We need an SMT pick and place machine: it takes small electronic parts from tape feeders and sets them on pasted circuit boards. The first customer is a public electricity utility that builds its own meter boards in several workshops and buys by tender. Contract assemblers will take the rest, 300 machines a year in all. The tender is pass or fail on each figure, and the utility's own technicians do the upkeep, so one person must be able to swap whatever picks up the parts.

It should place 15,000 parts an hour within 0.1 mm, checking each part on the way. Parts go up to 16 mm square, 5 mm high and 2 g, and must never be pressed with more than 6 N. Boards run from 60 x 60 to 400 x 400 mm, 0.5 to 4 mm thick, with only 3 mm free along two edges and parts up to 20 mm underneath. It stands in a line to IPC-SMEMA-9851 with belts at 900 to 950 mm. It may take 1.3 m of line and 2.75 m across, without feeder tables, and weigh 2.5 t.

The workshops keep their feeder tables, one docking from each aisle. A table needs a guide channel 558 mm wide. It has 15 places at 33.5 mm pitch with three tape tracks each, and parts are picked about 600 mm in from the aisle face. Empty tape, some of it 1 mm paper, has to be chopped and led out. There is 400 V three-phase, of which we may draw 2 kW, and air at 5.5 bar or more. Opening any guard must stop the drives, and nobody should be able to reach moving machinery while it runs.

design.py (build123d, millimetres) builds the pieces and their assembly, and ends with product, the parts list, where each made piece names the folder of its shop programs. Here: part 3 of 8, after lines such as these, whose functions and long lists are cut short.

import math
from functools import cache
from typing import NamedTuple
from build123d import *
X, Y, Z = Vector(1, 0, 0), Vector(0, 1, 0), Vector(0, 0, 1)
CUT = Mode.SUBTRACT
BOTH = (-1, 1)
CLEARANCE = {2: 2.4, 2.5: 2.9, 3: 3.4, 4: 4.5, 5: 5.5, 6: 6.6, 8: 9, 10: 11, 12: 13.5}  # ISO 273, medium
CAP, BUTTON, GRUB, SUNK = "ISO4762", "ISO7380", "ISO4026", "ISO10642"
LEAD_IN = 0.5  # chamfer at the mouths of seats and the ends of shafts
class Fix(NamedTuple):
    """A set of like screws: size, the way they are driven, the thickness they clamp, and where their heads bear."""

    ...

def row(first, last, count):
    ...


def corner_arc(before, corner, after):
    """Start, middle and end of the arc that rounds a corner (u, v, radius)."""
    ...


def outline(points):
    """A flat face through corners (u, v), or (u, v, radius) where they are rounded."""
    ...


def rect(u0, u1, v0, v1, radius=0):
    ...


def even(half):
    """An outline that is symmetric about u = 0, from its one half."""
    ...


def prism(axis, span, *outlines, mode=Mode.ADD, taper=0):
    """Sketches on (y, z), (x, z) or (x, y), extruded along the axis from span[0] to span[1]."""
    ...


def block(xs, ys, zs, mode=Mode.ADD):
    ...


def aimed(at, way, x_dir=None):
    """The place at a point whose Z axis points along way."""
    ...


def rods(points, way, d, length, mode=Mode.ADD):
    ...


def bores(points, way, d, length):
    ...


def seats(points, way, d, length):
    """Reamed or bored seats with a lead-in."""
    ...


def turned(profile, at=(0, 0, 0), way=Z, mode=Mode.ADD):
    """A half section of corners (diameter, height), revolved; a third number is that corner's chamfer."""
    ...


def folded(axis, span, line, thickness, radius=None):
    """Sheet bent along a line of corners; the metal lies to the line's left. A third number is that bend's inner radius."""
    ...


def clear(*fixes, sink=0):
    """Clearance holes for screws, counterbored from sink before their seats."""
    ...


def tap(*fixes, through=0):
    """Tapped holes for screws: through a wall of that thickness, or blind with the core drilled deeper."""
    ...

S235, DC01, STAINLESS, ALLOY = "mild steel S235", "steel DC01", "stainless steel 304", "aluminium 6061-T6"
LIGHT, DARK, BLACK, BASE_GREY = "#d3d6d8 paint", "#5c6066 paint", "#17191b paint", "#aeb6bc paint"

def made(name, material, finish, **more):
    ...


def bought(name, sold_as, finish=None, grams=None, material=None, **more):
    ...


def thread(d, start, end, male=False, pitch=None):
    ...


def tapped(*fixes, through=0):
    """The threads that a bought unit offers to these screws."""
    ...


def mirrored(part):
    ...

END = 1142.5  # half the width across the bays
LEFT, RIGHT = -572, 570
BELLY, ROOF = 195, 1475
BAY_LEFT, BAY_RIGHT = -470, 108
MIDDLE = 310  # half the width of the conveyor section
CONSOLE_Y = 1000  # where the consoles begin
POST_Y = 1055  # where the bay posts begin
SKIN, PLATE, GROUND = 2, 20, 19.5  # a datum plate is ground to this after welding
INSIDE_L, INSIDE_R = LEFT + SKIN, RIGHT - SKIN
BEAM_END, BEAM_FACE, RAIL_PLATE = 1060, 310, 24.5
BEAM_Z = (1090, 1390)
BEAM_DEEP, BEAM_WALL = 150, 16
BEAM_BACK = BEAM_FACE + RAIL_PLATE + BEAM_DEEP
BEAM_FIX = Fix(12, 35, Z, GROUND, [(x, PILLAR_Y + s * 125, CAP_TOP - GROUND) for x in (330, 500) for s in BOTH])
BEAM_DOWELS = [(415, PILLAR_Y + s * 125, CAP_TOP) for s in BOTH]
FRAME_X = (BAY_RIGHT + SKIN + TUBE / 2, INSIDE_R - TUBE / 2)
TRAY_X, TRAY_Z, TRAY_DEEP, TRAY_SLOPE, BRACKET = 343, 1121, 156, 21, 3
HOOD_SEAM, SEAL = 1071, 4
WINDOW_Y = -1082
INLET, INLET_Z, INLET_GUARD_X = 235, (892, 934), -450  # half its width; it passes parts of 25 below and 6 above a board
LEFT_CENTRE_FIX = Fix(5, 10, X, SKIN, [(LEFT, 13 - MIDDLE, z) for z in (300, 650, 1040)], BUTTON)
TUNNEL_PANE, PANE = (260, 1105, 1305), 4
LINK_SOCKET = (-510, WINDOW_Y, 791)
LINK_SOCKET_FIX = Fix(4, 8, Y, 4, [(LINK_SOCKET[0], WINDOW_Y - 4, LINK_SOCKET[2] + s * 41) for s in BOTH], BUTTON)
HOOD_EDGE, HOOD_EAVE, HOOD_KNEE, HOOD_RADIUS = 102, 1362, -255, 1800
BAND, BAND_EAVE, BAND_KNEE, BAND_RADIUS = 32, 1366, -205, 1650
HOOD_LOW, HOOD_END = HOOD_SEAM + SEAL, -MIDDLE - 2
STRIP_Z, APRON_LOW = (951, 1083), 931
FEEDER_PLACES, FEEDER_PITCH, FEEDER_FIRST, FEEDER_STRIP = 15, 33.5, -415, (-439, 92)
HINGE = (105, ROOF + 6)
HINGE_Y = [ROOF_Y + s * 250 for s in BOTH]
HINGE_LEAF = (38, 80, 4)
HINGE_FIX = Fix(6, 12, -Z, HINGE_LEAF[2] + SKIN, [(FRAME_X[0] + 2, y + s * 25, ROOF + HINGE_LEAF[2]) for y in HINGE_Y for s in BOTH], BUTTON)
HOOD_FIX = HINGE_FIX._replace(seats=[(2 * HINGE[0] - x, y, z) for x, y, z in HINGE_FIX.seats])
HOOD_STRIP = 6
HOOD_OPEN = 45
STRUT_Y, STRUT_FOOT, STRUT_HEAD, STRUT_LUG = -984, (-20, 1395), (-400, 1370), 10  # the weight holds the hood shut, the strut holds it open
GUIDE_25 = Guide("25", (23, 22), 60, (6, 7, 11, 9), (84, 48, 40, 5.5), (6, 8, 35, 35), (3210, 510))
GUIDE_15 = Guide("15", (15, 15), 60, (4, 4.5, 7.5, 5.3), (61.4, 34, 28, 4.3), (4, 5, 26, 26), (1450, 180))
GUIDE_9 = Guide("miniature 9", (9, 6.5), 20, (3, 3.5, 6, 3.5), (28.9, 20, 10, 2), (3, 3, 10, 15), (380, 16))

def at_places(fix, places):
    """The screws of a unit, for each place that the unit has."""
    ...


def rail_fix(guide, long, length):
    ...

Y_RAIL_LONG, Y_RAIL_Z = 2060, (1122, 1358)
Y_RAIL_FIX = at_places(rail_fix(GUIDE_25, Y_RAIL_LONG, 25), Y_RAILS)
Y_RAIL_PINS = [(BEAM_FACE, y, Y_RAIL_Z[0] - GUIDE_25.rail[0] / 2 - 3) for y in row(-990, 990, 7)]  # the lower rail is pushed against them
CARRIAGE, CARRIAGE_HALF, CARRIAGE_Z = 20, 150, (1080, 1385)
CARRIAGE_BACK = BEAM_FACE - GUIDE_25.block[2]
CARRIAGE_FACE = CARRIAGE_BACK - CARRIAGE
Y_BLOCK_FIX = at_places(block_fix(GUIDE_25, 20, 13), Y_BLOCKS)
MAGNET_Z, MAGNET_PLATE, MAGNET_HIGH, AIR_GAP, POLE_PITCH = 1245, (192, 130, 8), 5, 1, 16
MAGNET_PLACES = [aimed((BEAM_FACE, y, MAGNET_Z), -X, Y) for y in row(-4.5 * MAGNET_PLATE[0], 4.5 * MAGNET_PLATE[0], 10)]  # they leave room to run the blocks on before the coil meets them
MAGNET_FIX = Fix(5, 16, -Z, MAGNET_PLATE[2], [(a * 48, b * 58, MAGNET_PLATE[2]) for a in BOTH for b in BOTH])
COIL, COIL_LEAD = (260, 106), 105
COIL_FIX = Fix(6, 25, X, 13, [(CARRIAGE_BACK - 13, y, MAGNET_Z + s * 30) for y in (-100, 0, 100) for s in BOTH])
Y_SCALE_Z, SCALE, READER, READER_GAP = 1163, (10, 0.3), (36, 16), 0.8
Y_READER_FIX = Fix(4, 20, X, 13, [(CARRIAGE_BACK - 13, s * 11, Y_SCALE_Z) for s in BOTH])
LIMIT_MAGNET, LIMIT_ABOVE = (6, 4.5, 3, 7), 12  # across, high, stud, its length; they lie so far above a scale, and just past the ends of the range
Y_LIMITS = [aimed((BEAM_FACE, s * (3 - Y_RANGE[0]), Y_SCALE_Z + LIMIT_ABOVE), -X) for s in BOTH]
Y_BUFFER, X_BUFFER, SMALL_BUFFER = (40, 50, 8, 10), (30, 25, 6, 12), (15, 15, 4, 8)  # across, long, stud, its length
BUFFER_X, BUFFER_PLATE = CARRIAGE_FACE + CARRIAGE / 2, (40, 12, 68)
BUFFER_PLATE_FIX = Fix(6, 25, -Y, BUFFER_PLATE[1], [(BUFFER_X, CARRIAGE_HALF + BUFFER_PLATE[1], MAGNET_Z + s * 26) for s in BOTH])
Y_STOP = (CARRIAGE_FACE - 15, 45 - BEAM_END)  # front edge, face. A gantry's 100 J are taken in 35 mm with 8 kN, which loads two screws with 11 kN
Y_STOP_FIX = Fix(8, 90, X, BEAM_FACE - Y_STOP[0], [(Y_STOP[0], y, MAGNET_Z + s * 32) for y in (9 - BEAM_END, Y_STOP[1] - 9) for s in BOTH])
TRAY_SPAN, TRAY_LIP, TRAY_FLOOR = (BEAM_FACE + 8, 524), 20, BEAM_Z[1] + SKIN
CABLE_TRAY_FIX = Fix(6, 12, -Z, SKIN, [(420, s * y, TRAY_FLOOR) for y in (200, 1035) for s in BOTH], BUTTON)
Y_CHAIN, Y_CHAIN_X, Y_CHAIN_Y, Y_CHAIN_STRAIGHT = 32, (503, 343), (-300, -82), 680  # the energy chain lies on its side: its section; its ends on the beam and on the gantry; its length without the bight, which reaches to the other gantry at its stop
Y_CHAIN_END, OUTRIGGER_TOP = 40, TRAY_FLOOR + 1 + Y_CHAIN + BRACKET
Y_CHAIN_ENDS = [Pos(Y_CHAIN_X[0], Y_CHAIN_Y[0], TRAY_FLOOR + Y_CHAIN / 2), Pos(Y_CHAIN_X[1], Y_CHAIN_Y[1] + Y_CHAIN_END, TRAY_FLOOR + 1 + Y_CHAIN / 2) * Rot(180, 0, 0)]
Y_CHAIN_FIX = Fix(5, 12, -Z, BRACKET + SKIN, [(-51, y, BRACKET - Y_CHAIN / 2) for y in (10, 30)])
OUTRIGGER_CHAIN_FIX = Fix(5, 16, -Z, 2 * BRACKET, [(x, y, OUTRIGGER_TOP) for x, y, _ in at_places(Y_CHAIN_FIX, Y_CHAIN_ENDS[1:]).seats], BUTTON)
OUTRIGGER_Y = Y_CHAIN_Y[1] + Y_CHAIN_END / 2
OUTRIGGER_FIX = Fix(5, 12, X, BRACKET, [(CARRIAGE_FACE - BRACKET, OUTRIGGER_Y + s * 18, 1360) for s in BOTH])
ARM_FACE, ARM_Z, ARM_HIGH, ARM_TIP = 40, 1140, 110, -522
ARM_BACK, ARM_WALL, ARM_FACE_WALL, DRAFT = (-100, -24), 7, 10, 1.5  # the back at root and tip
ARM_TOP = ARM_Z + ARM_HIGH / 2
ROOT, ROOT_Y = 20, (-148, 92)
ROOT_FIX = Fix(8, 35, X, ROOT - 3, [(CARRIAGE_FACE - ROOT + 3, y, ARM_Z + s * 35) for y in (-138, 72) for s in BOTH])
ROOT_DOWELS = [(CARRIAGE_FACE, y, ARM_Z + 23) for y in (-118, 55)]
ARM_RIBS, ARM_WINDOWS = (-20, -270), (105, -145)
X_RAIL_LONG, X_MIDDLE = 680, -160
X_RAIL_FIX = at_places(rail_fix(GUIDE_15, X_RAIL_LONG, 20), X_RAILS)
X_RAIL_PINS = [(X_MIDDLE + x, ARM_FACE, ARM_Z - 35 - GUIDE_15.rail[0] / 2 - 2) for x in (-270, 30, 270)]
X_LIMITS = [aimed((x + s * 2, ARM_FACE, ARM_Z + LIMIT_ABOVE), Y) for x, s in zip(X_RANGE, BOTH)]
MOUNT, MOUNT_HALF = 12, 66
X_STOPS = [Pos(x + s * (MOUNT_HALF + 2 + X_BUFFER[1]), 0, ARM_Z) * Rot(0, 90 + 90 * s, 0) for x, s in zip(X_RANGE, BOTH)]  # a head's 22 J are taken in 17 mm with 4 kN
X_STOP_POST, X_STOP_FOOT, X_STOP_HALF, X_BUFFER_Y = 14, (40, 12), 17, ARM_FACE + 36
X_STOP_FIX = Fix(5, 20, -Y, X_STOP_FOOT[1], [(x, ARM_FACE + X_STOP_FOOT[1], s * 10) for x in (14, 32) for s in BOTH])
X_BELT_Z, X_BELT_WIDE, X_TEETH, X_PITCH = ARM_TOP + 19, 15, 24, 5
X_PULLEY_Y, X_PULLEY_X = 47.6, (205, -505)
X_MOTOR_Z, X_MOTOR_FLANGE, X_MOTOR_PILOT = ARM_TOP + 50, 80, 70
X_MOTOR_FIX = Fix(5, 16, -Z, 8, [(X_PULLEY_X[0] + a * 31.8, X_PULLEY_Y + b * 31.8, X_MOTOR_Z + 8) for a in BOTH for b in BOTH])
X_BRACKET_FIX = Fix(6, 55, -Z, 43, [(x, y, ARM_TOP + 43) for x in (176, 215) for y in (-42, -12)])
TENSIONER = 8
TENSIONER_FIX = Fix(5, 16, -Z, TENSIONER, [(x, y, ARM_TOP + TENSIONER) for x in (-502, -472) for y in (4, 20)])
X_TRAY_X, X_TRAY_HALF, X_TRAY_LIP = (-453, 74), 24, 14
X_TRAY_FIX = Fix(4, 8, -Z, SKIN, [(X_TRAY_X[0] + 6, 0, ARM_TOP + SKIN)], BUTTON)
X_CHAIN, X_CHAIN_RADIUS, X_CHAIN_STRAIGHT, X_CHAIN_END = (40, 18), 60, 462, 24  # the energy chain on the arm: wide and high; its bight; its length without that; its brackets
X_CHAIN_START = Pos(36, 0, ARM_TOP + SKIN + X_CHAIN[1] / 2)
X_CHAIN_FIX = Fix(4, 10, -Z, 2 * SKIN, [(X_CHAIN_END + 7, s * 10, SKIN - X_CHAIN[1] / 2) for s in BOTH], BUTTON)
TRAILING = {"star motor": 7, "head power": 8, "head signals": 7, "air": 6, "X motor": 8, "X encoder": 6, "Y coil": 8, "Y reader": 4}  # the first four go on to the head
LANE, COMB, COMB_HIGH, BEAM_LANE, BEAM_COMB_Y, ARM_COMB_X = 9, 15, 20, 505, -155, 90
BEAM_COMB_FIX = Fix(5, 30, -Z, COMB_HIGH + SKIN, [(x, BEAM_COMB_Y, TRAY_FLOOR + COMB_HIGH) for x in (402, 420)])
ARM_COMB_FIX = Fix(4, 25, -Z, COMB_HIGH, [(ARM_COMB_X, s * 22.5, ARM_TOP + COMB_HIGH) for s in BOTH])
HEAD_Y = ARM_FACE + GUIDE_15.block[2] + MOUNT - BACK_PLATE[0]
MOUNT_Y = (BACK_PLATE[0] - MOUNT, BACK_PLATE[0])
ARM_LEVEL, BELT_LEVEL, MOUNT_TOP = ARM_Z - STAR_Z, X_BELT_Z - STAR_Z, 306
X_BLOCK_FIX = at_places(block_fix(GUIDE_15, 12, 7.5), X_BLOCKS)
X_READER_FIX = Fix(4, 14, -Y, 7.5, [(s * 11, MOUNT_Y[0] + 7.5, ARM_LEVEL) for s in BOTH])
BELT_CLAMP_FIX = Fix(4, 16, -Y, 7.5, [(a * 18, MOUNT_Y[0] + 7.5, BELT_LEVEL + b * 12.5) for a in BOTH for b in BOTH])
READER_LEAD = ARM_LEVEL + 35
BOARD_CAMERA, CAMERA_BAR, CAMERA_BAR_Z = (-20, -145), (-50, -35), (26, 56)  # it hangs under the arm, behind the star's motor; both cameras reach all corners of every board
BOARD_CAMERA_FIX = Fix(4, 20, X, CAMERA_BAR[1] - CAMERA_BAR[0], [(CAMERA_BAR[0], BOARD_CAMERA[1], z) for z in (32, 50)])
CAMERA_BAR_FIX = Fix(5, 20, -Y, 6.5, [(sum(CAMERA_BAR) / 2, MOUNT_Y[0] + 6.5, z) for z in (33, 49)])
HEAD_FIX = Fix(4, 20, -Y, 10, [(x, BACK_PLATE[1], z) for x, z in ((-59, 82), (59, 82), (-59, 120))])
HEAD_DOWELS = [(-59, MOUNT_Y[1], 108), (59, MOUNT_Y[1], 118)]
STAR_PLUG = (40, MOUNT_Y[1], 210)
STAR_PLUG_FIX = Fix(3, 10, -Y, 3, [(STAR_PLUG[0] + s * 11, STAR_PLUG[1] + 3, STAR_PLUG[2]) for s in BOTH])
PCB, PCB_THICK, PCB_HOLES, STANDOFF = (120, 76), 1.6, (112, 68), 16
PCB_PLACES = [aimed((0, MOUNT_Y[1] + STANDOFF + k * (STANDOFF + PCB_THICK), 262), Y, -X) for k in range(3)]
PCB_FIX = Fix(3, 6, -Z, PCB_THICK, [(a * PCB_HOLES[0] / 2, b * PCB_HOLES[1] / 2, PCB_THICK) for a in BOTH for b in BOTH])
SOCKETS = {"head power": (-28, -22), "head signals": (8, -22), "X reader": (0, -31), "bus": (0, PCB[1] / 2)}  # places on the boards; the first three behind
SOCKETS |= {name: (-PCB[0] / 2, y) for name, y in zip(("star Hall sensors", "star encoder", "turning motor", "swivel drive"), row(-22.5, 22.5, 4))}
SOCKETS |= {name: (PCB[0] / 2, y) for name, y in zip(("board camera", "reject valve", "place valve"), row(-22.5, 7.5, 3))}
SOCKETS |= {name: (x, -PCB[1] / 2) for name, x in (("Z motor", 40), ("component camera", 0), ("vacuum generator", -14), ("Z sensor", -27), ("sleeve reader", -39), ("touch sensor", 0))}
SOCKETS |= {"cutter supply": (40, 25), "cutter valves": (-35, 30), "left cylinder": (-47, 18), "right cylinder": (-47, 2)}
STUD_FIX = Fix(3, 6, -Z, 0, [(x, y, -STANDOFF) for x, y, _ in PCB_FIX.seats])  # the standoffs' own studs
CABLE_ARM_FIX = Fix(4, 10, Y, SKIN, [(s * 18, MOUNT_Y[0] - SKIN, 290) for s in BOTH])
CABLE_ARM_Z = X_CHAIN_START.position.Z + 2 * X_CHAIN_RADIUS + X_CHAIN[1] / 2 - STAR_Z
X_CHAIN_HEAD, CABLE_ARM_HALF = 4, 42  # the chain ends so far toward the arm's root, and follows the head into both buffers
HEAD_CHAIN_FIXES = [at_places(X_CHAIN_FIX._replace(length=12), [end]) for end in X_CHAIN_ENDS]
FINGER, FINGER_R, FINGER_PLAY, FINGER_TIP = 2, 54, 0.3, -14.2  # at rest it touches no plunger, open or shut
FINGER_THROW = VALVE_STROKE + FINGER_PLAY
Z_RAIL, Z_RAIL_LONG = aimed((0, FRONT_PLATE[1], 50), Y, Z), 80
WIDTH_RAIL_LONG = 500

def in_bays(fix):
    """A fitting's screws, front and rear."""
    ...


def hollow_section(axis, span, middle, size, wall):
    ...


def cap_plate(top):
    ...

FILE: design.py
@bought("Link socket", "panel socket for the feeder table's data link, 12 poles, with hood", "black plastic", 110, "pa6")
def make_link_socket():
    x, y, z = LINK_SOCKET
    with BuildPart() as part:
        prism("y", (y - 4, y), rect(x - 30, x + 30, z - 48, z + 48, 8))
        prism("y", (y - 22, y - 4), rect(x - 24, x + 24, z - 35, z + 35, 7))
        prism("y", (y, y + 18), rect(x - 18, x + 18, z - 30, z + 30, 3))
        prism("y", (y - 22, y - 10), rect(x - 18, x + 18, z - 29, z + 29, 4), mode=CUT)
        rods([(x + a, y - 10, z + b) for a in row(-10, 10, 3) for b in row(-21, 21, 4)], -Y, 3, 8)
        clear(LINK_SOCKET_FIX)
    return part.part


@made("Hood cushion", "rubber EPDM", "black rubber")
def make_hood_cushion():
    with BuildPart() as part:
        block((LEFT, LEFT + 20), (-POST_Y, -MIDDLE - 35), (HOOD_SEAM, HOOD_LOW))
    return part.part


@made("Left centre panel", DC01, LIGHT)
def make_left_centre_panel():
    with BuildPart() as part:
        block((LEFT, INSIDE_L), (1 - MIDDLE, MIDDLE - 1), (BELLY, HOOD_SEAM))
        prism("x", (LEFT, INSIDE_L), rect(-INLET, INLET, *INLET_Z, 2), mode=CUT)  # the boards come in here, from the line's guarded conveyor
        clear(*in_bays(LEFT_CENTRE_FIX))
    return part.part


@made("Inlet guard", DC01, LIGHT)
def make_inlet_guard():
    """A roof over the inlet, between a hand and the heads."""
    z = INLET_Z[1] + 1
    with BuildPart() as part:
        folded("y", (-INLET - 25, INLET + 25), [(INSIDE_L, z + 22), (INSIDE_L, z), (INLET_GUARD_X, z)], SKIN)
    return part.part


# ================================================================ hoods
def arch(drop=0):
    """The hood's top line from hinge to eave, or a line so much below it."""
    return [(HOOD_EDGE, ROOF - drop), (HOOD_KNEE, ROOF - drop, HOOD_RADIUS), (LEFT, HOOD_EAVE - drop)]


def band(drop=0, left=BAY_LEFT):
    """The underside of the band over the window, or a line so much below it."""
    return [(HOOD_EDGE, ROOF - BAND - drop), (BAND_KNEE, ROOF - BAND - drop, BAND_RADIUS), (left, BAND_EAVE - drop)]


CROWN = corner_arc(*arch())[0].X  # where the arch leaves the level
HOOD_BUFFER = Location((CROWN, 18 - END, ROOF - HOOD_RADIUS), (0, -10.5, 0)) * Pos(0, 0, HOOD_RADIUS)


@made("Front hood skin", DC01, LIGHT)
def make_front_hood_skin():
    edge, knee, eave = arch()
    with BuildPart() as part:
        folded("y", (SKIN - END, HOOD_END - SKIN), [edge, (*knee[:2], HOOD_RADIUS - SKIN), eave, (LEFT, HOOD_LOW)], SKIN)
        prism("x", (LEFT, INSIDE_L), rect(-785, -675, HOOD_LOW + 35, HOOD_LOW + 65, 6), mode=CUT)  # for the grip
        clear(HOOD_FIX)
        bores([HOOD_BUFFER.position], -Plane(HOOD_BUFFER).z_dir, CLEARANCE[SMALL_BUFFER[2]], SKIN + 1)
    return part.part


@made("Rear hood skin", DC01, LIGHT)
def make_rear_hood_skin():
    return mirrored(make_front_hood_skin())


@made("Hood face", DC01, LIGHT)
def make_hood_face():
    with BuildPart() as part:
        prism("y", (-END, SKIN - END), [*arch()[:2], (LEFT, HOOD_EAVE, 2 * SKIN), (LEFT, HOOD_LOW), (BAY_LEFT, HOOD_LOW), (BAY_LEFT, BAND_EAVE, SKIN), *band()[1::-1]])
    return part.part


@made("Hood rib", DC01, LIGHT)
def make_hood_rib():
    with BuildPart() as part:
        prism("y", (HOOD_END - SKIN, HOOD_END), [*arch()[:2], (LEFT, HOOD_EAVE, 2 * SKIN), *arch(BAND - 6)[::-1]])
    return part.part


@made("Hood reveal", DC01, LIGHT)
def make_hood_reveal():
    with BuildPart() as part:
        folded("y", (SKIN - END, WINDOW_Y), [(BAY_LEFT, HOOD_LOW), *band()[::-1]], SKIN)
    return part.part

@made("Window frame", DC01, LIGHT)
def make_window_frame():
    left, (low, sill) = BAY_LEFT + 2, STRIP_Z
    with BuildPart() as part:
        prism("y", (WINDOW_Y, WINDOW_Y + SKIN), [*band(-12, BAY_LEFT - 12), (BAY_LEFT - 12, HOOD_LOW), (left, HOOD_LOW), (left, low + 24), (left + 26, low), (HOOD_EDGE, low)])
        prism("y", (WINDOW_Y, WINDOW_Y + SKIN), [(HOOD_EDGE - 14, ROOF - BAND - 4), *band(4, BAY_LEFT + 11)[1:], (BAY_LEFT + 11, sill), (HOOD_EDGE - 14, sill)], mode=CUT)
    return part.part


@made("Apron strip", "rubber EPDM", "black rubber")
def make_apron_strip():
    """It closes the gap over the feeders."""
    left, top = BAY_LEFT + 2, STRIP_Z[0] + 36
    with BuildPart() as part:
        prism("y", (WINDOW_Y + SKIN, WINDOW_Y + SKIN + SEAL), [(left, top), (left, APRON_LOW + 12), (left + 12, APRON_LOW), (HOOD_EDGE, APRON_LOW), (HOOD_EDGE, top)])
    return part.part


@made("Hood window", "PC", "#2f363e clear")
def make_hood_window():
    with BuildPart() as part:
        prism("y", (WINDOW_Y + SKIN, WINDOW_Y + SKIN + PANE), [*band(-10, BAY_LEFT - 4), (BAY_LEFT - 4, STRIP_Z[1] - 7), (HOOD_EDGE, STRIP_Z[1] - 7)])
    return part.part


SCALE_SHEET, TICK, TICK_DEEP = 1, 1.2, 0.3


def feeder_ticks():
    """(x, z0, z1): a mark between the feeder places, above and below, and one for each of a place's three tracks."""
    edges = [FEEDER_FIRST + k * FEEDER_PITCH for k in range(FEEDER_PLACES + 1)]
    marks = [(x, *span) for x in edges for span in ((958, 990), (1046, 1076))]
    return marks + [(x + FEEDER_PITCH * (track + 0.5) / 3, 998 if track == 1 else 1014, 1038) for x in edges[:-1] for track in range(3)]


@made("Feeder scale", "aluminium 5052-H32", "#f1f1ec paint")
def make_feeder_scale():
    face = WINDOW_Y - SCALE_SHEET
    with BuildPart() as part:
        prism("y", (face, WINDOW_Y), rect(*FEEDER_STRIP, STRIP_Z[0] + 3, STRIP_Z[1] - 3, 2))
        prism("y", (face, face + TICK_DEEP), *[rect(x - TICK / 2, x + TICK / 2, z0, z1) for x, z0, z1 in feeder_ticks()], mode=CUT)
    return part.part


@made("Hinge strip", S235, LIGHT)
def make_hinge_strip():
    with BuildPart() as part:
        block((HOOD_EDGE - 40, HOOD_EDGE - 6), (HINGE_Y[0] - 50, HINGE_Y[1] + 50), (ROOF - SKIN - HOOD_STRIP, ROOF - SKIN))
        tap(HOOD_FIX, through=HOOD_STRIP)
    return part.part


HINGE_UNIT = "machine hinge 80 x 76, zinc, steel pin, 2 screws M6 a leaf"


def hinge_leaf(side, knuckles):
    (x, z), (wide, long, thick), y = HINGE, HINGE_LEAF, HINGE_Y[0]
    prism("z", (ROOF, ROOF + thick), rect(x + side * 6.5, x + side * wide, y - long / 2, y + long / 2, 2))
    for a, b in knuckles:
        rods([(x, y + a, z)], Y, 11.6, b - a)
        block((x, x + side * 8), (y + a, y + b), (ROOF + 0.5, ROOF + thick))


@bought("Fixed leaf", HINGE_UNIT, "black paint", 110, "zinc")
def make_fixed_leaf():
    with BuildPart() as part:
        hinge_leaf(1, [(-40, -20.1), (20.1, 40)])
        rods([(HINGE[0], HINGE_Y[0] - 40, HINGE[1])], Y, 6, 80)
        clear(HINGE_FIX)
    return part.part


@bought("Hood leaf", HINGE_UNIT, "black paint", 90, "zinc")
def make_hood_leaf():
    with BuildPart() as part:
        hinge_leaf(-1, [(-20, 20)])
        bores([(HINGE[0], HINGE_Y[0] - 40, HINGE[1])], Y, 6.1, 80)
        clear(HOOD_FIX)
    return part.part


@bought("Hood grip", "recessed grip for a cut-out 110 x 30, snap-in", "black plastic", 25, "pa6")
def make_hood_grip():
    (y0, y1), (z0, z1) = (-785, -675), (HOOD_LOW + 35, HOOD_LOW + 65)
    with BuildPart() as part:
        prism("x", (LEFT - 1.5, LEFT), rect(y0 - 4, y1 + 4, z0 - 4, z1 + 4, 8))
        prism("x", (LEFT, LEFT + 18), rect(y0 + 0.1, y1 - 0.1, z0 + 0.1, z1 - 0.1, 6))
        prism("y", (y0 + 40, y1 - 40), [(INSIDE_L, z1 - 0.2), (INSIDE_L, z1 + 0.5), (INSIDE_L + 4, z1 - 0.2)], [(INSIDE_L, z0 + 0.2), (INSIDE_L, z0 - 0.5), (INSIDE_L + 4, z0 + 0.2)])  # barbs
        prism("x", (LEFT - 1.5, LEFT + 16.5), rect(y0 + 1.6, y1 - 1.6, z0 + 1.6, z1 - 1.6, 4.5), mode=CUT)
    return part.part


# ---------------------------------------------------------------- gas strut
def hood_point(point, angle):
    """Where a point (x, z) of the hood lies when it is open by that angle."""
    arm = Vector(point[0] - HINGE[0], point[1] - HINGE[1]).rotate(Axis.Z, -angle)
    return HINGE[0] + arm.X, HINGE[1] + arm.Y


STRUT_SHUT = math.dist(STRUT_FOOT, STRUT_HEAD)
STRUT_TRAVEL = math.dist(STRUT_FOOT, hood_point(STRUT_HEAD, HOOD_OPEN)) - STRUT_SHUT
STRUT_WAY = Vector(STRUT_HEAD[0] - STRUT_FOOT[0], 0, STRUT_HEAD[1] - STRUT_FOOT[1]).normalized()
STRUT_PLACE = aimed((STRUT_FOOT[0], STRUT_Y, STRUT_FOOT[1]), STRUT_WAY, Y.cross(STRUT_WAY))
STRUT_EYE, STRUT_TUBE = 10, 190
STRUT_SEAT = STRUT_Y - STRUT_EYE / 2 - 1  # the lugs' faces
STRUT = "gas strut 8/18 with two eyes, stroke 100, extended 479, 550 N"


def strut_eye(z, way):
    prism("y", (-STRUT_EYE / 2, STRUT_EYE / 2), [(-8, z - way * 8, 8), (8, z - way * 8, 8), (8, z + way * 20), (-8, z + way * 20)])
    bores([(0, -STRUT_EYE / 2, z)], Y, 8.1, STRUT_EYE)


@bought("Strut tube", STRUT, "black paint", 170, S235)
def make_strut_tube():
    with BuildPart() as part:
        turned([(0, 20), (18, 20, 2), (18, 20 + STRUT_TUBE, 1), (8.2, 20 + STRUT_TUBE), (8.2, STRUT_TUBE), (15, STRUT_TUBE), (15, 26), (0, 26)])
        strut_eye(0, 1)
    return part.part


@bought("Strut rod", STRUT, "chrome", 120, "steel C35")
def make_strut_rod():
    piston = STRUT_TUBE - STRUT_TRAVEL
    with BuildPart() as part:
        turned([(0, piston - 10), (14.8, piston - 10), (14.8, piston), (8, piston), (8, STRUT_SHUT - 20), (0, STRUT_SHUT - 20)])
        strut_eye(STRUT_SHUT, -1)
    return part.part


@bought("Strut pin", "shoulder screw 8 x 12, M6, ISO 7379, 12.9", "blackened steel", 11, "steel", threads=[thread(6, (0, 0, 0), (0, 0, -11), True)])
def make_strut_pin():
    with BuildPart() as part:
        turned([(0, -11), (6, -11, 0.6), (6, 0), (7.97, 0), (7.97, 12), (13, 12), (13, 17.5, 0.5), (0, 17.5)])
        with BuildSketch(Plane.XY.offset(17.5)):
            RegularPolygon(2, 6, major_radius=False)
        extrude(amount=-3.3, mode=CUT)
    return part.part


@made("Frame strut lug", S235, BLACK)
def make_frame_strut_lug():
    (x, z), deep = STRUT_FOOT, STRUT_SEAT + CONSOLE_Y
    with BuildPart() as part:
        prism("y", (-CONSOLE_Y, STRUT_SEAT), [(x - 14, z - 14, 8), (FRAME_X[0] + 8, z - 40), (FRAME_X[0] + 8, z + 24), (x - 14, z + 14, 8)])
        bores([(x, STRUT_SEAT, z)], -Y, 6, deep)
    return part.part


def under_arch(x):
    """The height of the hood skin's underside."""
    return ROOF - HOOD_RADIUS + math.sqrt((HOOD_RADIUS - SKIN) ** 2 - (x - CROWN) ** 2)


@made("Hood strut lug", S235, LIGHT)
def make_hood_strut_lug():
    """A rib that spreads the strut's push along the skin."""
    x, z = STRUT_HEAD
    left, right = x - 100, x + 180
    with BuildPart() as part:
        prism("y", (STRUT_SEAT - STRUT_LUG, STRUT_SEAT), [(left, under_arch(left) - 12), (x, z - 18, 20), (right, under_arch(right) - 12), (right, ROOF), (left, ROOF)])
        rods([(CROWN, STRUT_SEAT, ROOF - HOOD_RADIUS)], -Y, 2 * (HOOD_RADIUS - SKIN), STRUT_LUG, Mode.INTERSECT)
        bores([(x, STRUT_SEAT, z)], -Y, 6, STRUT_LUG)
    return part.part


# ================================================================ bought guides, pulleys and belts
def rail_section(guide, play):
    half, high = guide.rail[0] / 2 + play, guide.rail[1]
    waist = 0.72 * half + play
    return even([(half, -play), (half, 0.45 * high), (waist, 0.58 * high), (waist, 0.68 * high), (half, 0.8 * high), (half, high + play)])


def guide_pieces(name, guide, long):
    """The functions that make a ball rail and its block."""
    sold_as = f"profile rail and carriage {guide.name}, standard, {long} long"
    (length, wide, top, under), (d, deep, along, apart) = guide.block, guide.holes
    holes = [(a * along / 2, b * apart / 2, top) for a in BOTH for b in BOTH]

    @bought(f"{name} rail", sold_as, "ground steel", round(guide.grams[0] * long / 1000), "bearing steel")
    def make_rail():
        fix = rail_fix(guide, long, 0)
        with BuildPart() as part:
            prism("x", (-long / 2, long / 2), rail_section(guide, 0))
            bores(fix.seats, -Z, guide.hole[1], fix.grip)
            bores(fix.seats, Z, guide.hole[2], guide.hole[3])
        return part.part

    @bought(f"{name} block", sold_as, "ground steel", guide.grams[1], "bearing steel", threads=[thread(d, p, Vector(p) - Z * deep) for p in holes])
    def make_block():
        with BuildPart() as part:
            block((-0.34 * length, 0.34 * length), (-wide / 2, wide / 2), (under, top))
            block((-length / 2, length / 2), (-0.48 * wide, 0.48 * wide), (under, 0.95 * top))  # end caps with wipers
            prism("x", (-length / 2, length / 2), rail_section(guide, 0.05), mode=CUT)
            bores(holes, -Z, d, deep)
        return part.part

    return make_rail, make_block


make_y_rail, make_y_block = guide_pieces("Y", GUIDE_25, Y_RAIL_LONG)
make_x_rail, make_x_block = guide_pieces("X", GUIDE_15, X_RAIL_LONG)
make_z_rail, make_z_block = guide_pieces("Z", GUIDE_9, Z_RAIL_LONG)
make_width_rail, make_width_block = guide_pieces("Width", GUIDE_15, WIDTH_RAIL_LONG)


def pitch_radius(teeth, pitch):
    return teeth * pitch / (2 * math.pi)


def toothed_pulley(teeth, pitch, wide, bore, hub=0):
    """A flanged pulley about Z, with the belt's middle at z = 0 and its hub above."""
    tip, deep, half, flange = pitch_radius(teeth, pitch) - 0.11 * pitch, 0.38 * pitch, wide / 2 + 0.15 * pitch, 0.3 * pitch
    with BuildSketch(Plane.XY.offset(-half)) as wheel:
        Circle(tip)
        with PolarLocations(tip, teeth):
            Rectangle(2 * deep, 0.55 * pitch, mode=CUT)
    extrude(wheel.sketch, amount=2 * half)
    rods([(0, 0, -half - flange), (0, 0, half)], Z, 2 * tip + pitch, flange)
    if hub:
        rods([(0, 0, half)], Z, 1.45 * tip, flange + hub)
    bores([(0, 0, -half - flange)], Z, bore, 2 * (half + flange) + hub)


def belt_loop(apart, inner, outer, wide, teeth=()):
    """An endless belt round wheels at the origin and at x = apart."""
    with BuildSketch(Plane.XY.offset(-wide / 2)) as loop:
        with Locations((apart / 2, 0)):
            SlotCenterToCenter(apart, 2 * outer)
            SlotCenterToCenter(apart, 2 * inner, mode=CUT)
        if teeth:
            add(teeth)
    extrude(loop.sketch, amount=wide)


def belt_radii(teeth, pitch):
    """Of the teeth's tips, the land between them, and the back."""
    return [pitch_radius(teeth, pitch) + k * pitch for k in (-0.44, -0.11, 0.24)]


def belt_teeth(teeth, pitch, apart):
    """One tooth each pitch along both runs and round both pulleys."""
    tip, land, _ = belt_radii(teeth, pitch)
    tooth = outline(even([(0.14 * pitch, tip), (0.25 * pitch, land + 0.1 * pitch)]))
    half = apart + teeth * pitch / 2
    places = []
    for k in range(round(2 * half / pitch)):
        side, along = divmod(k * pitch, half)
        place = Pos(min(along, apart), 0) * Rot(0, 0, -max(along - apart, 0) * 360 / (teeth * pitch))
        places.append(Pos(apart, 0) * Rot(0, 0, 180) * place if side else place)
    return [place * tooth for place in places]


def timing_belt(name, form, teeth, pitch, apart, wide):
    long = round(2 * apart + teeth * pitch)

    @bought(name, f"timing belt {form}, polyurethane with steel cords, {wide} wide, {long} long", "black rubber", round(long * wide * pitch / 1400, 1), "rubber", flexible=True)
    def make_belt():
        with BuildPart() as part:
            belt_loop(apart, *belt_radii(teeth, pitch)[1:], wide, belt_teeth(teeth, pitch, apart))
        return part.part

    return make_belt


def rubber_buffer(size, kind="rubber buffer", density=1.7):
    across_, long, stud, stud_long = size

    @bought(f"Buffer {across_}", f"{kind} {across_} x {long}, one stud M{stud}", "black rubber", round(math.pi / 4000 * across_**2 * long * density), "rubber", threads=[thread(stud, (0, 0, 0), (0, 0, -stud_long), True)])
    def make_buffer():
        with BuildPart() as part:
            turned([(0, -stud_long), (stud, -stud_long, stud / 10), (stud, 0), (across_, 0), (across_, long, 2), (0, long)])
        return part.part

    return make_buffer


def stud_fix(size, at, way):
    return Fix(size[2], size[3], way, 0, [at])


def magnet(name, size):
    @bought(name, "MAGNET {}x{}".format(*size))
    def make_magnet():
        with BuildPart() as part:
            rods([(0, 0, 0)], Z, *size)
        return part.part

    return make_magnet


@bought("Limit magnet", "neodymium pot magnet 6 x 4.5 with stud M3 x 7", "zinc steel", 1.3, "steel", threads=[thread(LIMIT_MAGNET[2], (0, 0, 0), (0, 0, -LIMIT_MAGNET[3]), True)])
def make_limit_magnet():
    pot, high, stud, stud_long = LIMIT_MAGNET
    with BuildPart() as part:
        turned([(0, -stud_long), (stud, -stud_long, stud / 10), (stud, 0), (pot, 0), (pot, high), (0, high)])
    return part.part


make_y_buffer, make_x_buffer = (rubber_buffer(size, f"cellular polyurethane crash buffer for {joules} J,", 0.9) for size, joules in ((Y_BUFFER, 150), (X_BUFFER, 40)))
make_small_buffer = rubber_buffer(SMALL_BUFFER)
STOP_BUFFER, GANTRY_BUFFER = ((BUFFER_X, y, MAGNET_Z) for y in (Y_STOP[1], CARRIAGE_HALF + BUFFER_PLATE[1]))


# ================================================================ Y beam
@made("Beam tube", S235, BASE_GREY)
def make_beam_tube():
    with BuildPart() as part:
        hollow_section("y", (-BEAM_END, BEAM_END), (BEAM_BACK - BEAM_DEEP / 2, sum(BEAM_Z) / 2), (BEAM_DEEP, BEAM_Z[1] - BEAM_Z[0]), BEAM_WALL)
        tap(CABLE_TRAY_FIX, *in_bays(BEAM_COMB_FIX), *in_bays(at_places(Y_CHAIN_FIX, Y_CHAIN_ENDS[:1])), through=BEAM_WALL)
    return part.part


@made("Rail plate", S235, "ground steel")
def make_rail_plate():
    with BuildPart() as part:
        block((BEAM_FACE, BEAM_FACE + RAIL_PLATE), (-BEAM_END, BEAM_END), BEAM_Z)
        tap(Y_RAIL_FIX, at_places(MAGNET_FIX, MAGNET_PLACES), *in_bays(Y_STOP_FIX), at_places(stud_fix(LIMIT_MAGNET, (0, 0, 0), -Z), Y_LIMITS))
        bores(Y_RAIL_PINS, X, 5.98, 13)
    return part.part


@made("Beam foot", S235, BASE_GREY)
def make_beam_foot():
    with BuildPart() as part:
        cap_plate(BEAM_Z[0])
        tap(BEAM_FIX, through=GROUND)
        bores(BEAM_DOWELS, Z, 10.02, GROUND)
    return part.part


@bought("Magnet plate", "magnet plate for an iron-core linear motor, 192 x 130, pole pitch 16, NdFeB", "nickel", 2175, "steel with neodymium magnets")
def make_magnet_plate():
    long, wide, thick = MAGNET_PLATE
    with BuildPart() as part:
        block((-long / 2 + 0.1, long / 2 - 0.1), (-wide / 2, wide / 2), (0, thick))
        prism("z", (thick, thick + MAGNET_HIGH), *[rect(x - 6.5, x + 6.5, -50, 50) for x in row((POLE_PITCH - long) / 2, (long - POLE_PITCH) / 2, long // POLE_PITCH)])
        clear(MAGNET_FIX)
    return part.part


@bought("Y scale", "incremental steel scale tape, 20 um, with reference marks, self-adhesive, 2000 long", "gold", 47, "steel")
def make_y_scale():
    with BuildPart() as part:
        block((BEAM_FACE - SCALE[1], BEAM_FACE), (-1000, 1000), (Y_SCALE_Z - SCALE[0] / 2, Y_SCALE_Z + SCALE[0] / 2))
    return part.part


@made("Y stop", ALLOY, "aluminium")
def make_y_stop():
    with BuildPart() as part:
        block((Y_STOP[0], BEAM_FACE), (-BEAM_END, Y_STOP[1]), (MAGNET_Z - 45, MAGNET_Z + 45))
        clear(Y_STOP_FIX)
        tap(stud_fix(Y_BUFFER, STOP_BUFFER, -Y))
    return part.part


@made("Beam cable tray", "galvanised steel DX51D", "zinc steel")
def make_beam_cable_tray():
    (left, right), z = TRAY_SPAN, BEAM_Z[1]
    with BuildPart() as part:
        folded("y", (10 - BEAM_END, BEAM_END - 10), [(left, z + TRAY_LIP), (left, z), (right, z), (right, z + TRAY_LIP)], SKIN)
        prism("z", (z, z + SKIN), rect(BEAM_BACK + 4, right - 10, BEAM_COMB_Y + COMB, -BEAM_COMB_Y - COMB, 8), mode=CUT)  # the leads come up behind the beam
        clear(CABLE_TRAY_FIX, *in_bays(BEAM_COMB_FIX), *in_bays(at_places(Y_CHAIN_FIX, Y_CHAIN_ENDS[:1])))
    return part.part


def lead_slots(first, step, level, floor, leads):
    """Slots that are a little narrower than their leads, side by side."""
    return [rect(first + k * step - d / 2 + 0.1, first + k * step + d / 2 - 0.1, floor, level + d / 2 + 1) for k, d in enumerate(leads)]


@made("Beam comb", ALLOY, "aluminium")
def make_beam_comb():
    """It grips the trailing leads before they enter the energy chain."""
    ys = [BEAM_COMB_Y + s * COMB / 2 for s in BOTH]
    with BuildPart() as part:
        block((BEAM_COMB_FIX.seats[0][0] - 7, BEAM_LANE + 8), ys, (TRAY_FLOOR, TRAY_FLOOR + COMB_HIGH))
        prism("y", ys, *lead_slots(BEAM_LANE, -LANE, TRAY_FLOOR + 5, TRAY_FLOOR, TRAILING.values()), mode=CUT)
        clear(BEAM_COMB_FIX)
    return part.part


@bought("Y chain end", "end bracket with side flange for an energy chain 27 x 27 inside, R 80", "black plastic", 22, "pa6")
def make_y_chain_end():
    half = Y_CHAIN / 2
    with BuildPart() as part:
        block((-half, half), (0, Y_CHAIN_END), (-half, half))
        block((2.5 - half, half - 2.5), (0, Y_CHAIN_END), (2.5 - half, half - 2.5), CUT)
        block((Y_CHAIN_FIX.seats[0][0] - 7, -half), (0, Y_CHAIN_END), (-half, BRACKET - half))
        clear(Y_CHAIN_FIX)
    return part.part


# ================================================================ gantries
@made("Front carriage", ALLOY, "aluminium")
def make_front_carriage():
    with BuildPart() as part:
        prism("x", (CARRIAGE_FACE, CARRIAGE_BACK), rect(-CARRIAGE_HALF, CARRIAGE_HALF, *CARRIAGE_Z, 8))
        prism("x", (CARRIAGE_FACE, CARRIAGE_BACK), rect(-12, 60, 1305, 1362, 12), mode=CUT)  # lightening
        bores([(CARRIAGE_FACE, COIL_LEAD, MAGNET_Z)], X, 13, CARRIAGE)
        clear(Y_BLOCK_FIX, COIL_FIX, Y_READER_FIX, sink=CARRIAGE)
        tap(ROOT_FIX, OUTRIGGER_FIX, through=CARRIAGE)
        tap(*in_bays(BUFFER_PLATE_FIX))
        seats(ROOT_DOWELS, X, 5.98, CARRIAGE)
    return part.part


@made("Rear carriage", ALLOY, "aluminium")
def make_rear_carriage():
    return mirrored(make_front_carriage())


@made("Buffer plate", ALLOY, "aluminium")
def make_buffer_plate():
    """At a carriage's outer end it meets the stop's buffer; at the inner end it carries the one that meets the other gantry's."""
    wide, thick, high = BUFFER_PLATE
    with BuildPart() as part:
        block((BUFFER_X - wide / 2, BUFFER_X + wide / 2), (CARRIAGE_HALF, CARRIAGE_HALF + thick), (MAGNET_Z - high / 2, MAGNET_Z + high / 2))
        clear(BUFFER_PLATE_FIX)
        tap(stud_fix(Y_BUFFER, GANTRY_BUFFER, -Y), through=thick)
    return part.part


@bought("Y coil", "iron-core linear motor coil, 300 V, 400 N rated, 1000 N peak, 5 A, with thermistor", "#24262a plastic", 4600, "potted copper on laminated iron", threads=tapped(COIL_FIX))
def make_y_coil():
    with BuildPart() as part:
        prism("x", (CARRIAGE_BACK, BEAM_FACE - MAGNET_PLATE[2] - MAGNET_HIGH - AIR_GAP), rect(-COIL[0] / 2, COIL[0] / 2, MAGNET_Z - COIL[1] / 2, MAGNET_Z + COIL[1] / 2, 6))
        tap(COIL_FIX)
    return part.part


READER_UNIT = "optical read head for 20 um scale tape, with reference pulse and two magnetic limit switches, 5 V, RS-422"


@bought("Y reader", READER_UNIT, "black plastic", 40, "aluminium", threads=tapped(Y_READER_FIX))
def make_y_reader():
    with BuildPart() as part:
        block((CARRIAGE_BACK, BEAM_FACE - SCALE[1] - READER_GAP), (-READER[0] / 2, READER[0] / 2), (Y_SCALE_Z - READER[1] / 2, Y_SCALE_Z + READER[1] / 2))
        tap(Y_READER_FIX)
    return part.part


@made("Cable outrigger", DC01, BLACK)
def make_cable_outrigger():
    face, x, y = CARRIAGE_FACE - BRACKET, Y_CHAIN_X[1], OUTRIGGER_Y
    with BuildPart() as part:
        folded("y", (y - 36, y + 36), [(x + 19, OUTRIGGER_TOP), (face, OUTRIGGER_TOP), (face, 1345)], BRACKET)
        clear(OUTRIGGER_FIX, OUTRIGGER_CHAIN_FIX)
        prism("z", (OUTRIGGER_TOP - BRACKET, OUTRIGGER_TOP), *[rect(x + u - 2.5, x + u + 2.5, y + s * 22, y + s * 31, 1) for u in (-11, 0, 11) for s in BOTH], mode=CUT)  # for cable ties
    return part.part


def arm_back(x):
    """The arm's back at the parting."""
    return ARM_BACK[1] + (ARM_BACK[0] - ARM_BACK[1]) * (x - ARM_TIP) / (CARRIAGE_FACE - ROOT - ARM_TIP)


def arm_room(x0, x1, lid=ARM_WALL, inset=0):
    """A stretch of the arm's cored hollow."""
    high = ARM_HIGH / 2 - lid - inset
    return [Pos(x, 0, 0) * (Plane.YZ * outline(rect(arm_back(x) + ARM_WALL + 1 + inset, ARM_FACE - ARM_FACE_WALL - inset, ARM_Z - high, ARM_Z + high, 7))) for x in (x0, x1)]


def arm_plan(stock=0):
    """The arm with its root flange, seen from above; stock is what the founder adds to the machined faces."""
    neck, root = CARRIAGE_FACE - ROOT, CARRIAGE_FACE + stock
    return [(ARM_TIP, ARM_FACE + stock, 5), (ARM_TIP, ARM_BACK[1], 5), (neck, ARM_BACK[0], 16), (neck, ROOT_Y[0], 5), (root, ROOT_Y[0], 5), (root, ROOT_Y[1], 5), (neck, ROOT_Y[1], 5), (neck, ARM_FACE + stock, 6)]


def arm_core(beyond=0, mode=CUT):
    """The hollow with its two ribs and its windows; beyond is the length of the core's prints."""
    stations = [150, *ARM_RIBS, ARM_TIP - beyond - 4]
    loft(arm_room(CARRIAGE_FACE + beyond + 4, stations[0] - 6, lid=12), mode=mode)
    for a, b in zip(stations, stations[1:]):
        room = loft(arm_room(a - 6 * (a in ARM_RIBS), b), mode=Mode.PRIVATE)
        low, *_, high = room.edges().group_by(Axis.X)
        add(room.fillet(3, high + low if b in ARM_RIBS else high), mode=mode)
    for x in ARM_RIBS:
        loft(arm_room(x + 2, x - 8, inset=12), mode=mode)
    for x in ARM_WINDOWS:
        prism("y", (arm_back(x + 50) - beyond - 2, 0), rect(x - 45, x + 45, ARM_Z - 24, ARM_Z + 24, 20), mode=mode)


ARM_STOCK, HEAD_SEAT = 3.5, ROOT_FIX.seats[0][0]
ARM_CUTS = [  # milled off the casting: the rails' seat with one wing's back, the other wing's back, and the root
    rect(ARM_TIP - 40, HEAD_SEAT, ARM_FACE, ROOT_Y[1] + 40, 11),
    rect(HEAD_SEAT - 30, HEAD_SEAT, ROOT_Y[0] - 40, ROOT_Y[0] + 30, 11),
    rect(CARRIAGE_FACE, CARRIAGE_FACE + 50, ROOT_Y[0] - 40, ROOT_Y[1] + 40, 11),
]


def arm_casting():
    for s in BOTH:
        prism("z", (ARM_Z, ARM_Z + s * ARM_HIGH / 2), arm_plan(ARM_STOCK), taper=DRAFT)


@made("Front arm", "aluminium A356", "#b9bcc0 aluminium")
def make_front_arm():
    with BuildPart() as part:
        arm_casting()
        prism("z", (ARM_Z - ARM_HIGH, ARM_Z + ARM_HIGH), *ARM_CUTS, mode=CUT)
        arm_core()
        clear(ROOT_FIX)
        bores(ROOT_DOWELS, -X, 6.02, 12)
        tap(X_RAIL_FIX, at_places(X_STOP_FIX, X_STOPS), at_places(stud_fix(LIMIT_MAGNET, (0, 0, 0), -Z), X_LIMITS), through=ARM_FACE_WALL + 1)
        tap(X_BRACKET_FIX, through=13)
        tap(TENSIONER_FIX, X_TRAY_FIX, ARM_COMB_FIX, at_places(X_CHAIN_FIX, [X_CHAIN_START]), through=ARM_WALL + 1)
        bores(X_RAIL_PINS, -Y, 3.98, 7)
    return part.part


@made("Rear arm", "aluminium A356", "#b9bcc0 aluminium")
def make_rear_arm():
    return mirrored(make_front_arm())


@bought("X scale", "incremental steel scale tape, 20 um, with reference marks, self-adhesive, 560 long", "gold", 13, "steel")
def make_x_scale():
    with BuildPart() as part:
        block((X_MIDDLE - 280, X_MIDDLE + 280), (ARM_FACE, ARM_FACE + SCALE[1]), (ARM_Z - SCALE[0] / 2, ARM_Z + SCALE[0] / 2))
    return part.part


@made("X stop", ALLOY, "aluminium")
def make_x_stop():
    """Its foot lies between the blocks, and passes under the head's mount."""
    (long, high), top = X_STOP_FOOT, X_BUFFER_Y + X_BUFFER[0] / 2
    with BuildPart() as part:
        prism("z", (-X_STOP_HALF, X_STOP_HALF), [(-X_STOP_POST, ARM_FACE), (long, ARM_FACE), (long, ARM_FACE + high), (0, ARM_FACE + high, 8.5), (0, top), (-X_STOP_POST, top)])
        clear(X_STOP_FIX)
        tap(stud_fix(X_BUFFER, (0, X_BUFFER_Y, 0), -X), through=X_STOP_POST)
    return part.part


@made("Motor bracket", ALLOY, "aluminium")
def make_motor_bracket():
    xs = [X_PULLEY_X[0] + s * X_MOTOR_FLANGE / 2 for s in BOTH]
    with BuildPart() as part:
        block(xs, (-52, 0), (ARM_TOP, X_MOTOR_Z))
        block(xs, (0, X_PULLEY_Y + 44), (X_MOTOR_Z - 10, X_MOTOR_Z))
        seats([(X_PULLEY_X[0], X_PULLEY_Y, X_MOTOR_Z)], -Z, X_MOTOR_PILOT + 0.05, 10)
        clear(X_BRACKET_FIX, sink=10)
        tap(X_MOTOR_FIX, through=10)
    return part.part


@made("Rear motor bracket", ALLOY, "aluminium")
def make_rear_motor_bracket():
    return mirrored(make_motor_bracket())


X_MOTOR = "AC servo motor 80 mm, 600 W, 1.9 N m rated, 5.7 N m peak, 3000 rpm, with encoder and key 5 x 5"
X_MOTOR_AT = Pos(X_PULLEY_X[0], X_PULLEY_Y, X_MOTOR_Z)


@bought("X motor", X_MOTOR, "black paint", 2600, "steel")
def make_x_motor():
    half = X_MOTOR_FLANGE / 2
    with BuildPart() as part:
        prism("z", (0, X_MOTOR_FIX.grip), rect(-half, half, -half, half, 6))
        prism("z", (X_MOTOR_FIX.grip, 118), even([(17, -half), (half, -17), (half, 17), (17, half)]))
        turned([(0, 118), (72, 118), (72, 124), (52, 124), (52, 146, 3), (0, 146)])  # encoder
        rods([(0, 0, 0)], -Z, X_MOTOR_PILOT, 3)
        bores([(0, 0, -3)], Z, 14.1, 100)
        clear(at_places(X_MOTOR_FIX, [X_MOTOR_AT.inverse()]))
    return part.part


@bought("X motor shaft", X_MOTOR, "steel", 160, "steel")
def make_x_motor_shaft():
    with BuildPart() as part:
        turned([(0, -40), (14, -40, LEAD_IN), (14, 96.9), (0, 96.9)])
        prism("x", (4, 9), rect(-2.5, 2.5, -38, -13, 2.5))  # key, DIN 6885
    return part.part


X_PULLEY_AT, X_IDLER_AT = (Pos(x, X_PULLEY_Y, X_BELT_Z) for x in X_PULLEY_X)
X_PULLEY_SET = Fix(4, 4, -X, 0, [(13, 0, 14)], GRUB)  # on the key

@bought("X pulley", "timing pulley HTD 5M, 24 teeth, 15 mm belt, bore 14 with keyway", "aluminium", 55, "aluminium 6061", threads=[thread(4, (13.4, 0, 14), (9.3, 0, 14))])
def make_x_pulley():
    with BuildPart() as part:
        toothed_pulley(X_TEETH, X_PITCH, X_BELT_WIDE, 14.02, hub=9)
        block((0, 9.3), (-2.51, 2.51), (-10, 19), CUT)
        bores([(0, 0, 14)], X, X_PULLEY_SET.d, 15)
    return part.part


def idler_pieces(name, sold_as, teeth, pitch, wide, axle, stud, rise, stud_long, grams):
    """A bought idler: its stud, whose collar stands rise below the belt's middle, and its wheel on two ball bearings."""
    half = wide / 2 + 0.45 * pitch

    @bought(f"{name} stud", sold_as, "steel", grams[0], "steel", threads=[thread(stud, (0, 0, -rise), (0, 0, -rise - stud_long), True)])
    def make_stud():
        with BuildPart() as part:
            turned([(0, -rise - stud_long), (stud, -rise - stud_long, stud / 10), (stud, -rise), (1.4 * axle, -rise), (1.4 * axle, -half - 0.05), (axle, -half - 0.05), (axle, half + 0.05), (1.4 * axle, half + 0.05), (1.4 * axle, half + 1.5), (0, half + 1.5)])
        return part.part

    @bought(f"{name} wheel", sold_as, "aluminium", grams[1], "aluminium")
    def make_wheel():
        with BuildPart() as part:
            toothed_pulley(teeth, pitch, wide, axle + 0.06)
        return part.part

    return make_stud, make_wheel


make_x_idler_stud, make_x_idler_wheel = idler_pieces("X idler", "toothed idler HTD 5M, 24 teeth, two ball bearings, stud M8", X_TEETH, X_PITCH, X_BELT_WIDE, 10, 8, X_BELT_Z - ARM_TOP - TENSIONER, TENSIONER, (25, 60))
make_x_belt = timing_belt("X belt", "HTD 5M", X_TEETH, X_PITCH, X_PULLEY_X[0] - X_PULLEY_X[1], X_BELT_WIDE)


@made("Belt tensioner", S235, "zinc steel")
def make_belt_tensioner():
    x, span = X_PULLEY_X[1], (ARM_TOP, ARM_TOP + TENSIONER)
    with BuildPart() as part:
        prism("z", span, [(x - 15, -10, 4), (x + 50, -10, 4), (x + 50, 24, 4), (x + 15, X_PULLEY_Y + 14, 8), (x - 15, X_PULLEY_Y + 14, 8)])
        prism("z", span, *[rect(u - 6, u + 6, v - 2.9, v + 2.9, 2.9) for u, v, _ in TENSIONER_FIX.seats], mode=CUT)
        bores([(x, X_PULLEY_Y, ARM_TOP)], Z, 8, TENSIONER)
    return part.part


@made("Arm cable tray", "aluminium 5052-H32", "aluminium")
def make_arm_cable_tray():
    with BuildPart() as part:
        folded("x", X_TRAY_X, even([(-X_TRAY_HALF, ARM_TOP + X_TRAY_LIP), (-X_TRAY_HALF, ARM_TOP)]), SKIN)
        clear(X_TRAY_FIX, at_places(X_CHAIN_FIX, [X_CHAIN_START]))
    return part.part


@bought("X chain end", "end bracket for an energy chain 36 x 14 inside, R 60", "black plastic", 9, "pa6")
def make_x_chain_end():
    wide, high = (size / 2 for size in X_CHAIN)
    with BuildPart() as part:
        prism("x", (0, X_CHAIN_END), rect(-wide, wide, -high, high, 1))
        block((0, X_CHAIN_END), (SKIN - wide, wide - SKIN), (SKIN - high, high - SKIN), CUT)
        block((X_CHAIN_END, X_CHAIN_END + 14), (SKIN - wide, wide - SKIN), (-high, SKIN - high))
        clear(X_CHAIN_FIX)
    return part.part


@made("Arm comb", ALLOY, "aluminium")
def make_arm_comb():
    xs = [ARM_COMB_X + s * COMB / 2 for s in BOTH]
    with BuildPart() as part:
        block(xs, (-26.5, 26.5), (ARM_TOP, ARM_TOP + COMB_HIGH))
        prism("x", xs, *lead_slots(-1.5 * LANE, LANE, X_CHAIN_START.position.Z, ARM_TOP, [*TRAILING.values()][:4]), mode=CUT)
        clear(ARM_COMB_FIX)
    return part.part


# ---------------------------------------------------------------- head mount
@made("Head mount", ALLOY, "aluminium")
def make_head_mount():
    ear, narrow, shoulder = CAMERA_BAR_Z[0] - 2, PCB[0] / 2, BELT_LEVEL - 10
    with BuildPart() as part:
        upper = [(MOUNT_HALF, shoulder, 6), (narrow, shoulder + 14, 6), (narrow, MOUNT_TOP, 3)]
        prism("y", MOUNT_Y, [(MOUNT_HALF, 52, 6), *even(upper), (-MOUNT_HALF, ear, 6), (CAMERA_BAR[1], ear, 2), (CAMERA_BAR[1], 52, 7)])
        prism("y", MOUNT_Y, rect(-42, 42, 224, 266, 10), mode=CUT)  # the plugs of the trailing leads go through here
        prism("y", MOUNT_Y, rect(-13, 13, READER_LEAD - 4.5, READER_LEAD + 4.5, 2), mode=CUT)  # and here the X reader's
        bores([STAR_PLUG], -Y, 14.5, MOUNT)
        bores(HEAD_DOWELS, -Y, 3.98, MOUNT)
        clear(X_BLOCK_FIX, X_READER_FIX, BELT_CLAMP_FIX, CAMERA_BAR_FIX, sink=MOUNT)
        tap(HEAD_FIX, at_places(STUD_FIX, PCB_PLACES[:1]), CABLE_ARM_FIX, STAR_PLUG_FIX, through=MOUNT)
    return part.part


@bought("Star plug", "flanged bulkhead connector, 4 poles, 20 A a contact, keyed and latched, with both cable plugs", "black plastic", 28, "pa6")
def make_star_plug():
    x, y, z = STAR_PLUG
    with BuildPart() as part:
        prism("y", (y, y + STAR_PLUG_FIX.grip), rect(x - 15, x + 15, z - 8, z + 8, 4))
        turned([(0, -30), (14, -30, 2), (14, 22, 2), (0, 22)], STAR_PLUG, Y)
        clear(STAR_PLUG_FIX)
    return part.part


@made("Camera bar", ALLOY, "aluminium")
def make_camera_bar():
    with BuildPart() as part:
        block(CAMERA_BAR, (BOARD_CAMERA[1] - 12, MOUNT_Y[0]), CAMERA_BAR_Z)
        clear(BOARD_CAMERA_FIX)
        tap(CAMERA_BAR_FIX)
    return part.part


@bought("X reader", READER_UNIT, "black plastic", 30, "aluminium", threads=tapped(X_READER_FIX))
def make_x_reader():
    with BuildPart() as part:
        block((-READER[0] / 2, READER[0] / 2), (ARM_FACE - HEAD_Y + SCALE[1] + READER_GAP, MOUNT_Y[0]), (ARM_LEVEL - READER[1] / 2, ARM_LEVEL + READER[1] / 2))
        tap(X_READER_FIX)
    return part.part


@made("Belt clamp", ALLOY, "aluminium")
def make_belt_clamp():
    tip, land, _ = (X_PULLEY_Y + r - HEAD_Y for r in belt_radii(X_TEETH, X_PITCH))
    half = 5.5 * X_PITCH
    with BuildPart() as part:
        block((-half, half), (MOUNT_Y[0] - 10, MOUNT_Y[0]), (BELT_LEVEL - 17.5, BELT_LEVEL + 17.5))
        block((-half, half), (land, MOUNT_Y[0]), (BELT_LEVEL - 8, BELT_LEVEL + 8), CUT)  # the belt's bed
        prism("y", (tip - 0.2, MOUNT_Y[0]), *[rect(x - 1.3, x + 1.3, BELT_LEVEL - 9.3, BELT_LEVEL + 9.3, 1.3) for x in row(-5 * X_PITCH, 5 * X_PITCH, 11)], mode=CUT)  # for eleven teeth
        tap(BELT_CLAMP_FIX, through=10)
    return part.part


@made("Cable arm", "aluminium 5052-H32", "aluminium")
def make_cable_arm():
    back, top = MOUNT_Y[0], CABLE_ARM_Z + SKIN
    with BuildPart() as part:
        folded("x", (-CABLE_ARM_HALF, CABLE_ARM_HALF), [(back, 268), (back, top), (-HEAD_Y - X_CHAIN[0] / 2, top)], SKIN)
        clear(CABLE_ARM_FIX, *HEAD_CHAIN_FIXES)
    return part.part


@bought("Board camera", "fiducial camera with lens and LED ring, 24 V 4 W", "black plastic", 160, "aluminium", threads=tapped(BOARD_CAMERA_FIX))
def make_board_camera():
    x, y = BOARD_CAMERA
    with BuildPart() as part:
        prism("z", (14, 58), rect(x - 15, x + 15, y - 15, y + 15, 2))
        turned([(0, -2), (14, -2), (20, -6), (28, -6), (28, 4), (20, 4), (20, 14), (0, 14)], (x, y, 0))
        tap(BOARD_CAMERA_FIX)
    return part.part


def circuit_board(name, pegs=()):
    @made(name, "FR4", "green")
    def make_board():
        with BuildPart() as part:
            prism("z", (0, PCB_THICK), rect(-PCB[0] / 2, PCB[0] / 2, -PCB[1] / 2, PCB[1] / 2))
            bores(PCB_FIX.seats, -Z, 3.2, PCB_THICK)
            for x, y in pegs:
                bores([(x, y, PCB_THICK)], -Z, 3, PCB_THICK)
        return part.part

    return make_board


make_processor_board, make_vision_board, make_cutter_board = map(circuit_board, ("Processor board", "Vision board", "Cutter board"))
make_distributor_board = circuit_board("Distributor board", [(SOCKETS["Z motor"][0], SOCKETS["Z motor"][1] + 4.65)])  # peg of a Micro-Fit 3.0 socket


@bought("Standoff", "hexagon standoff M3 x 16, male and female", "brass", 3, "brass", threads=[thread(3, (0, 0, 0), (0, 0, -6), True), thread(3, (0, 0, STANDOFF), (0, 0, STANDOFF - 7))])
def make_standoff():
    with BuildPart() as part:
        with BuildSketch():
            RegularPolygon(2.75, 6, major_radius=False)
        extrude(amount=STANDOFF)
        rods([(0, 0, 0)], -Z, 3, 6)
        bores([(0, 0, STANDOFF)], -Z, 3, 7)
    return part.part


# ================================================================ revolver head
BACKWARD = aimed((0, 0, 0), -Y, X)  # for what is turned about the star's axis
FITTING_FIX = Fix(5, 4, -Z, 0, [(0, 0, 0)])  # a push-in fitting's own thread


def finger_slot(y, wide):
    """The way of a valve drive's finger, as a face at a station."""
    return Pos(0, y, 0) * (Plane.XZ * outline(rect(-wide / 2, wide / 2, FINGER_R - FINGER_THROW - wide / 2, FINGER_R + FINGER_THROW + wide / 2, wide / 2)))
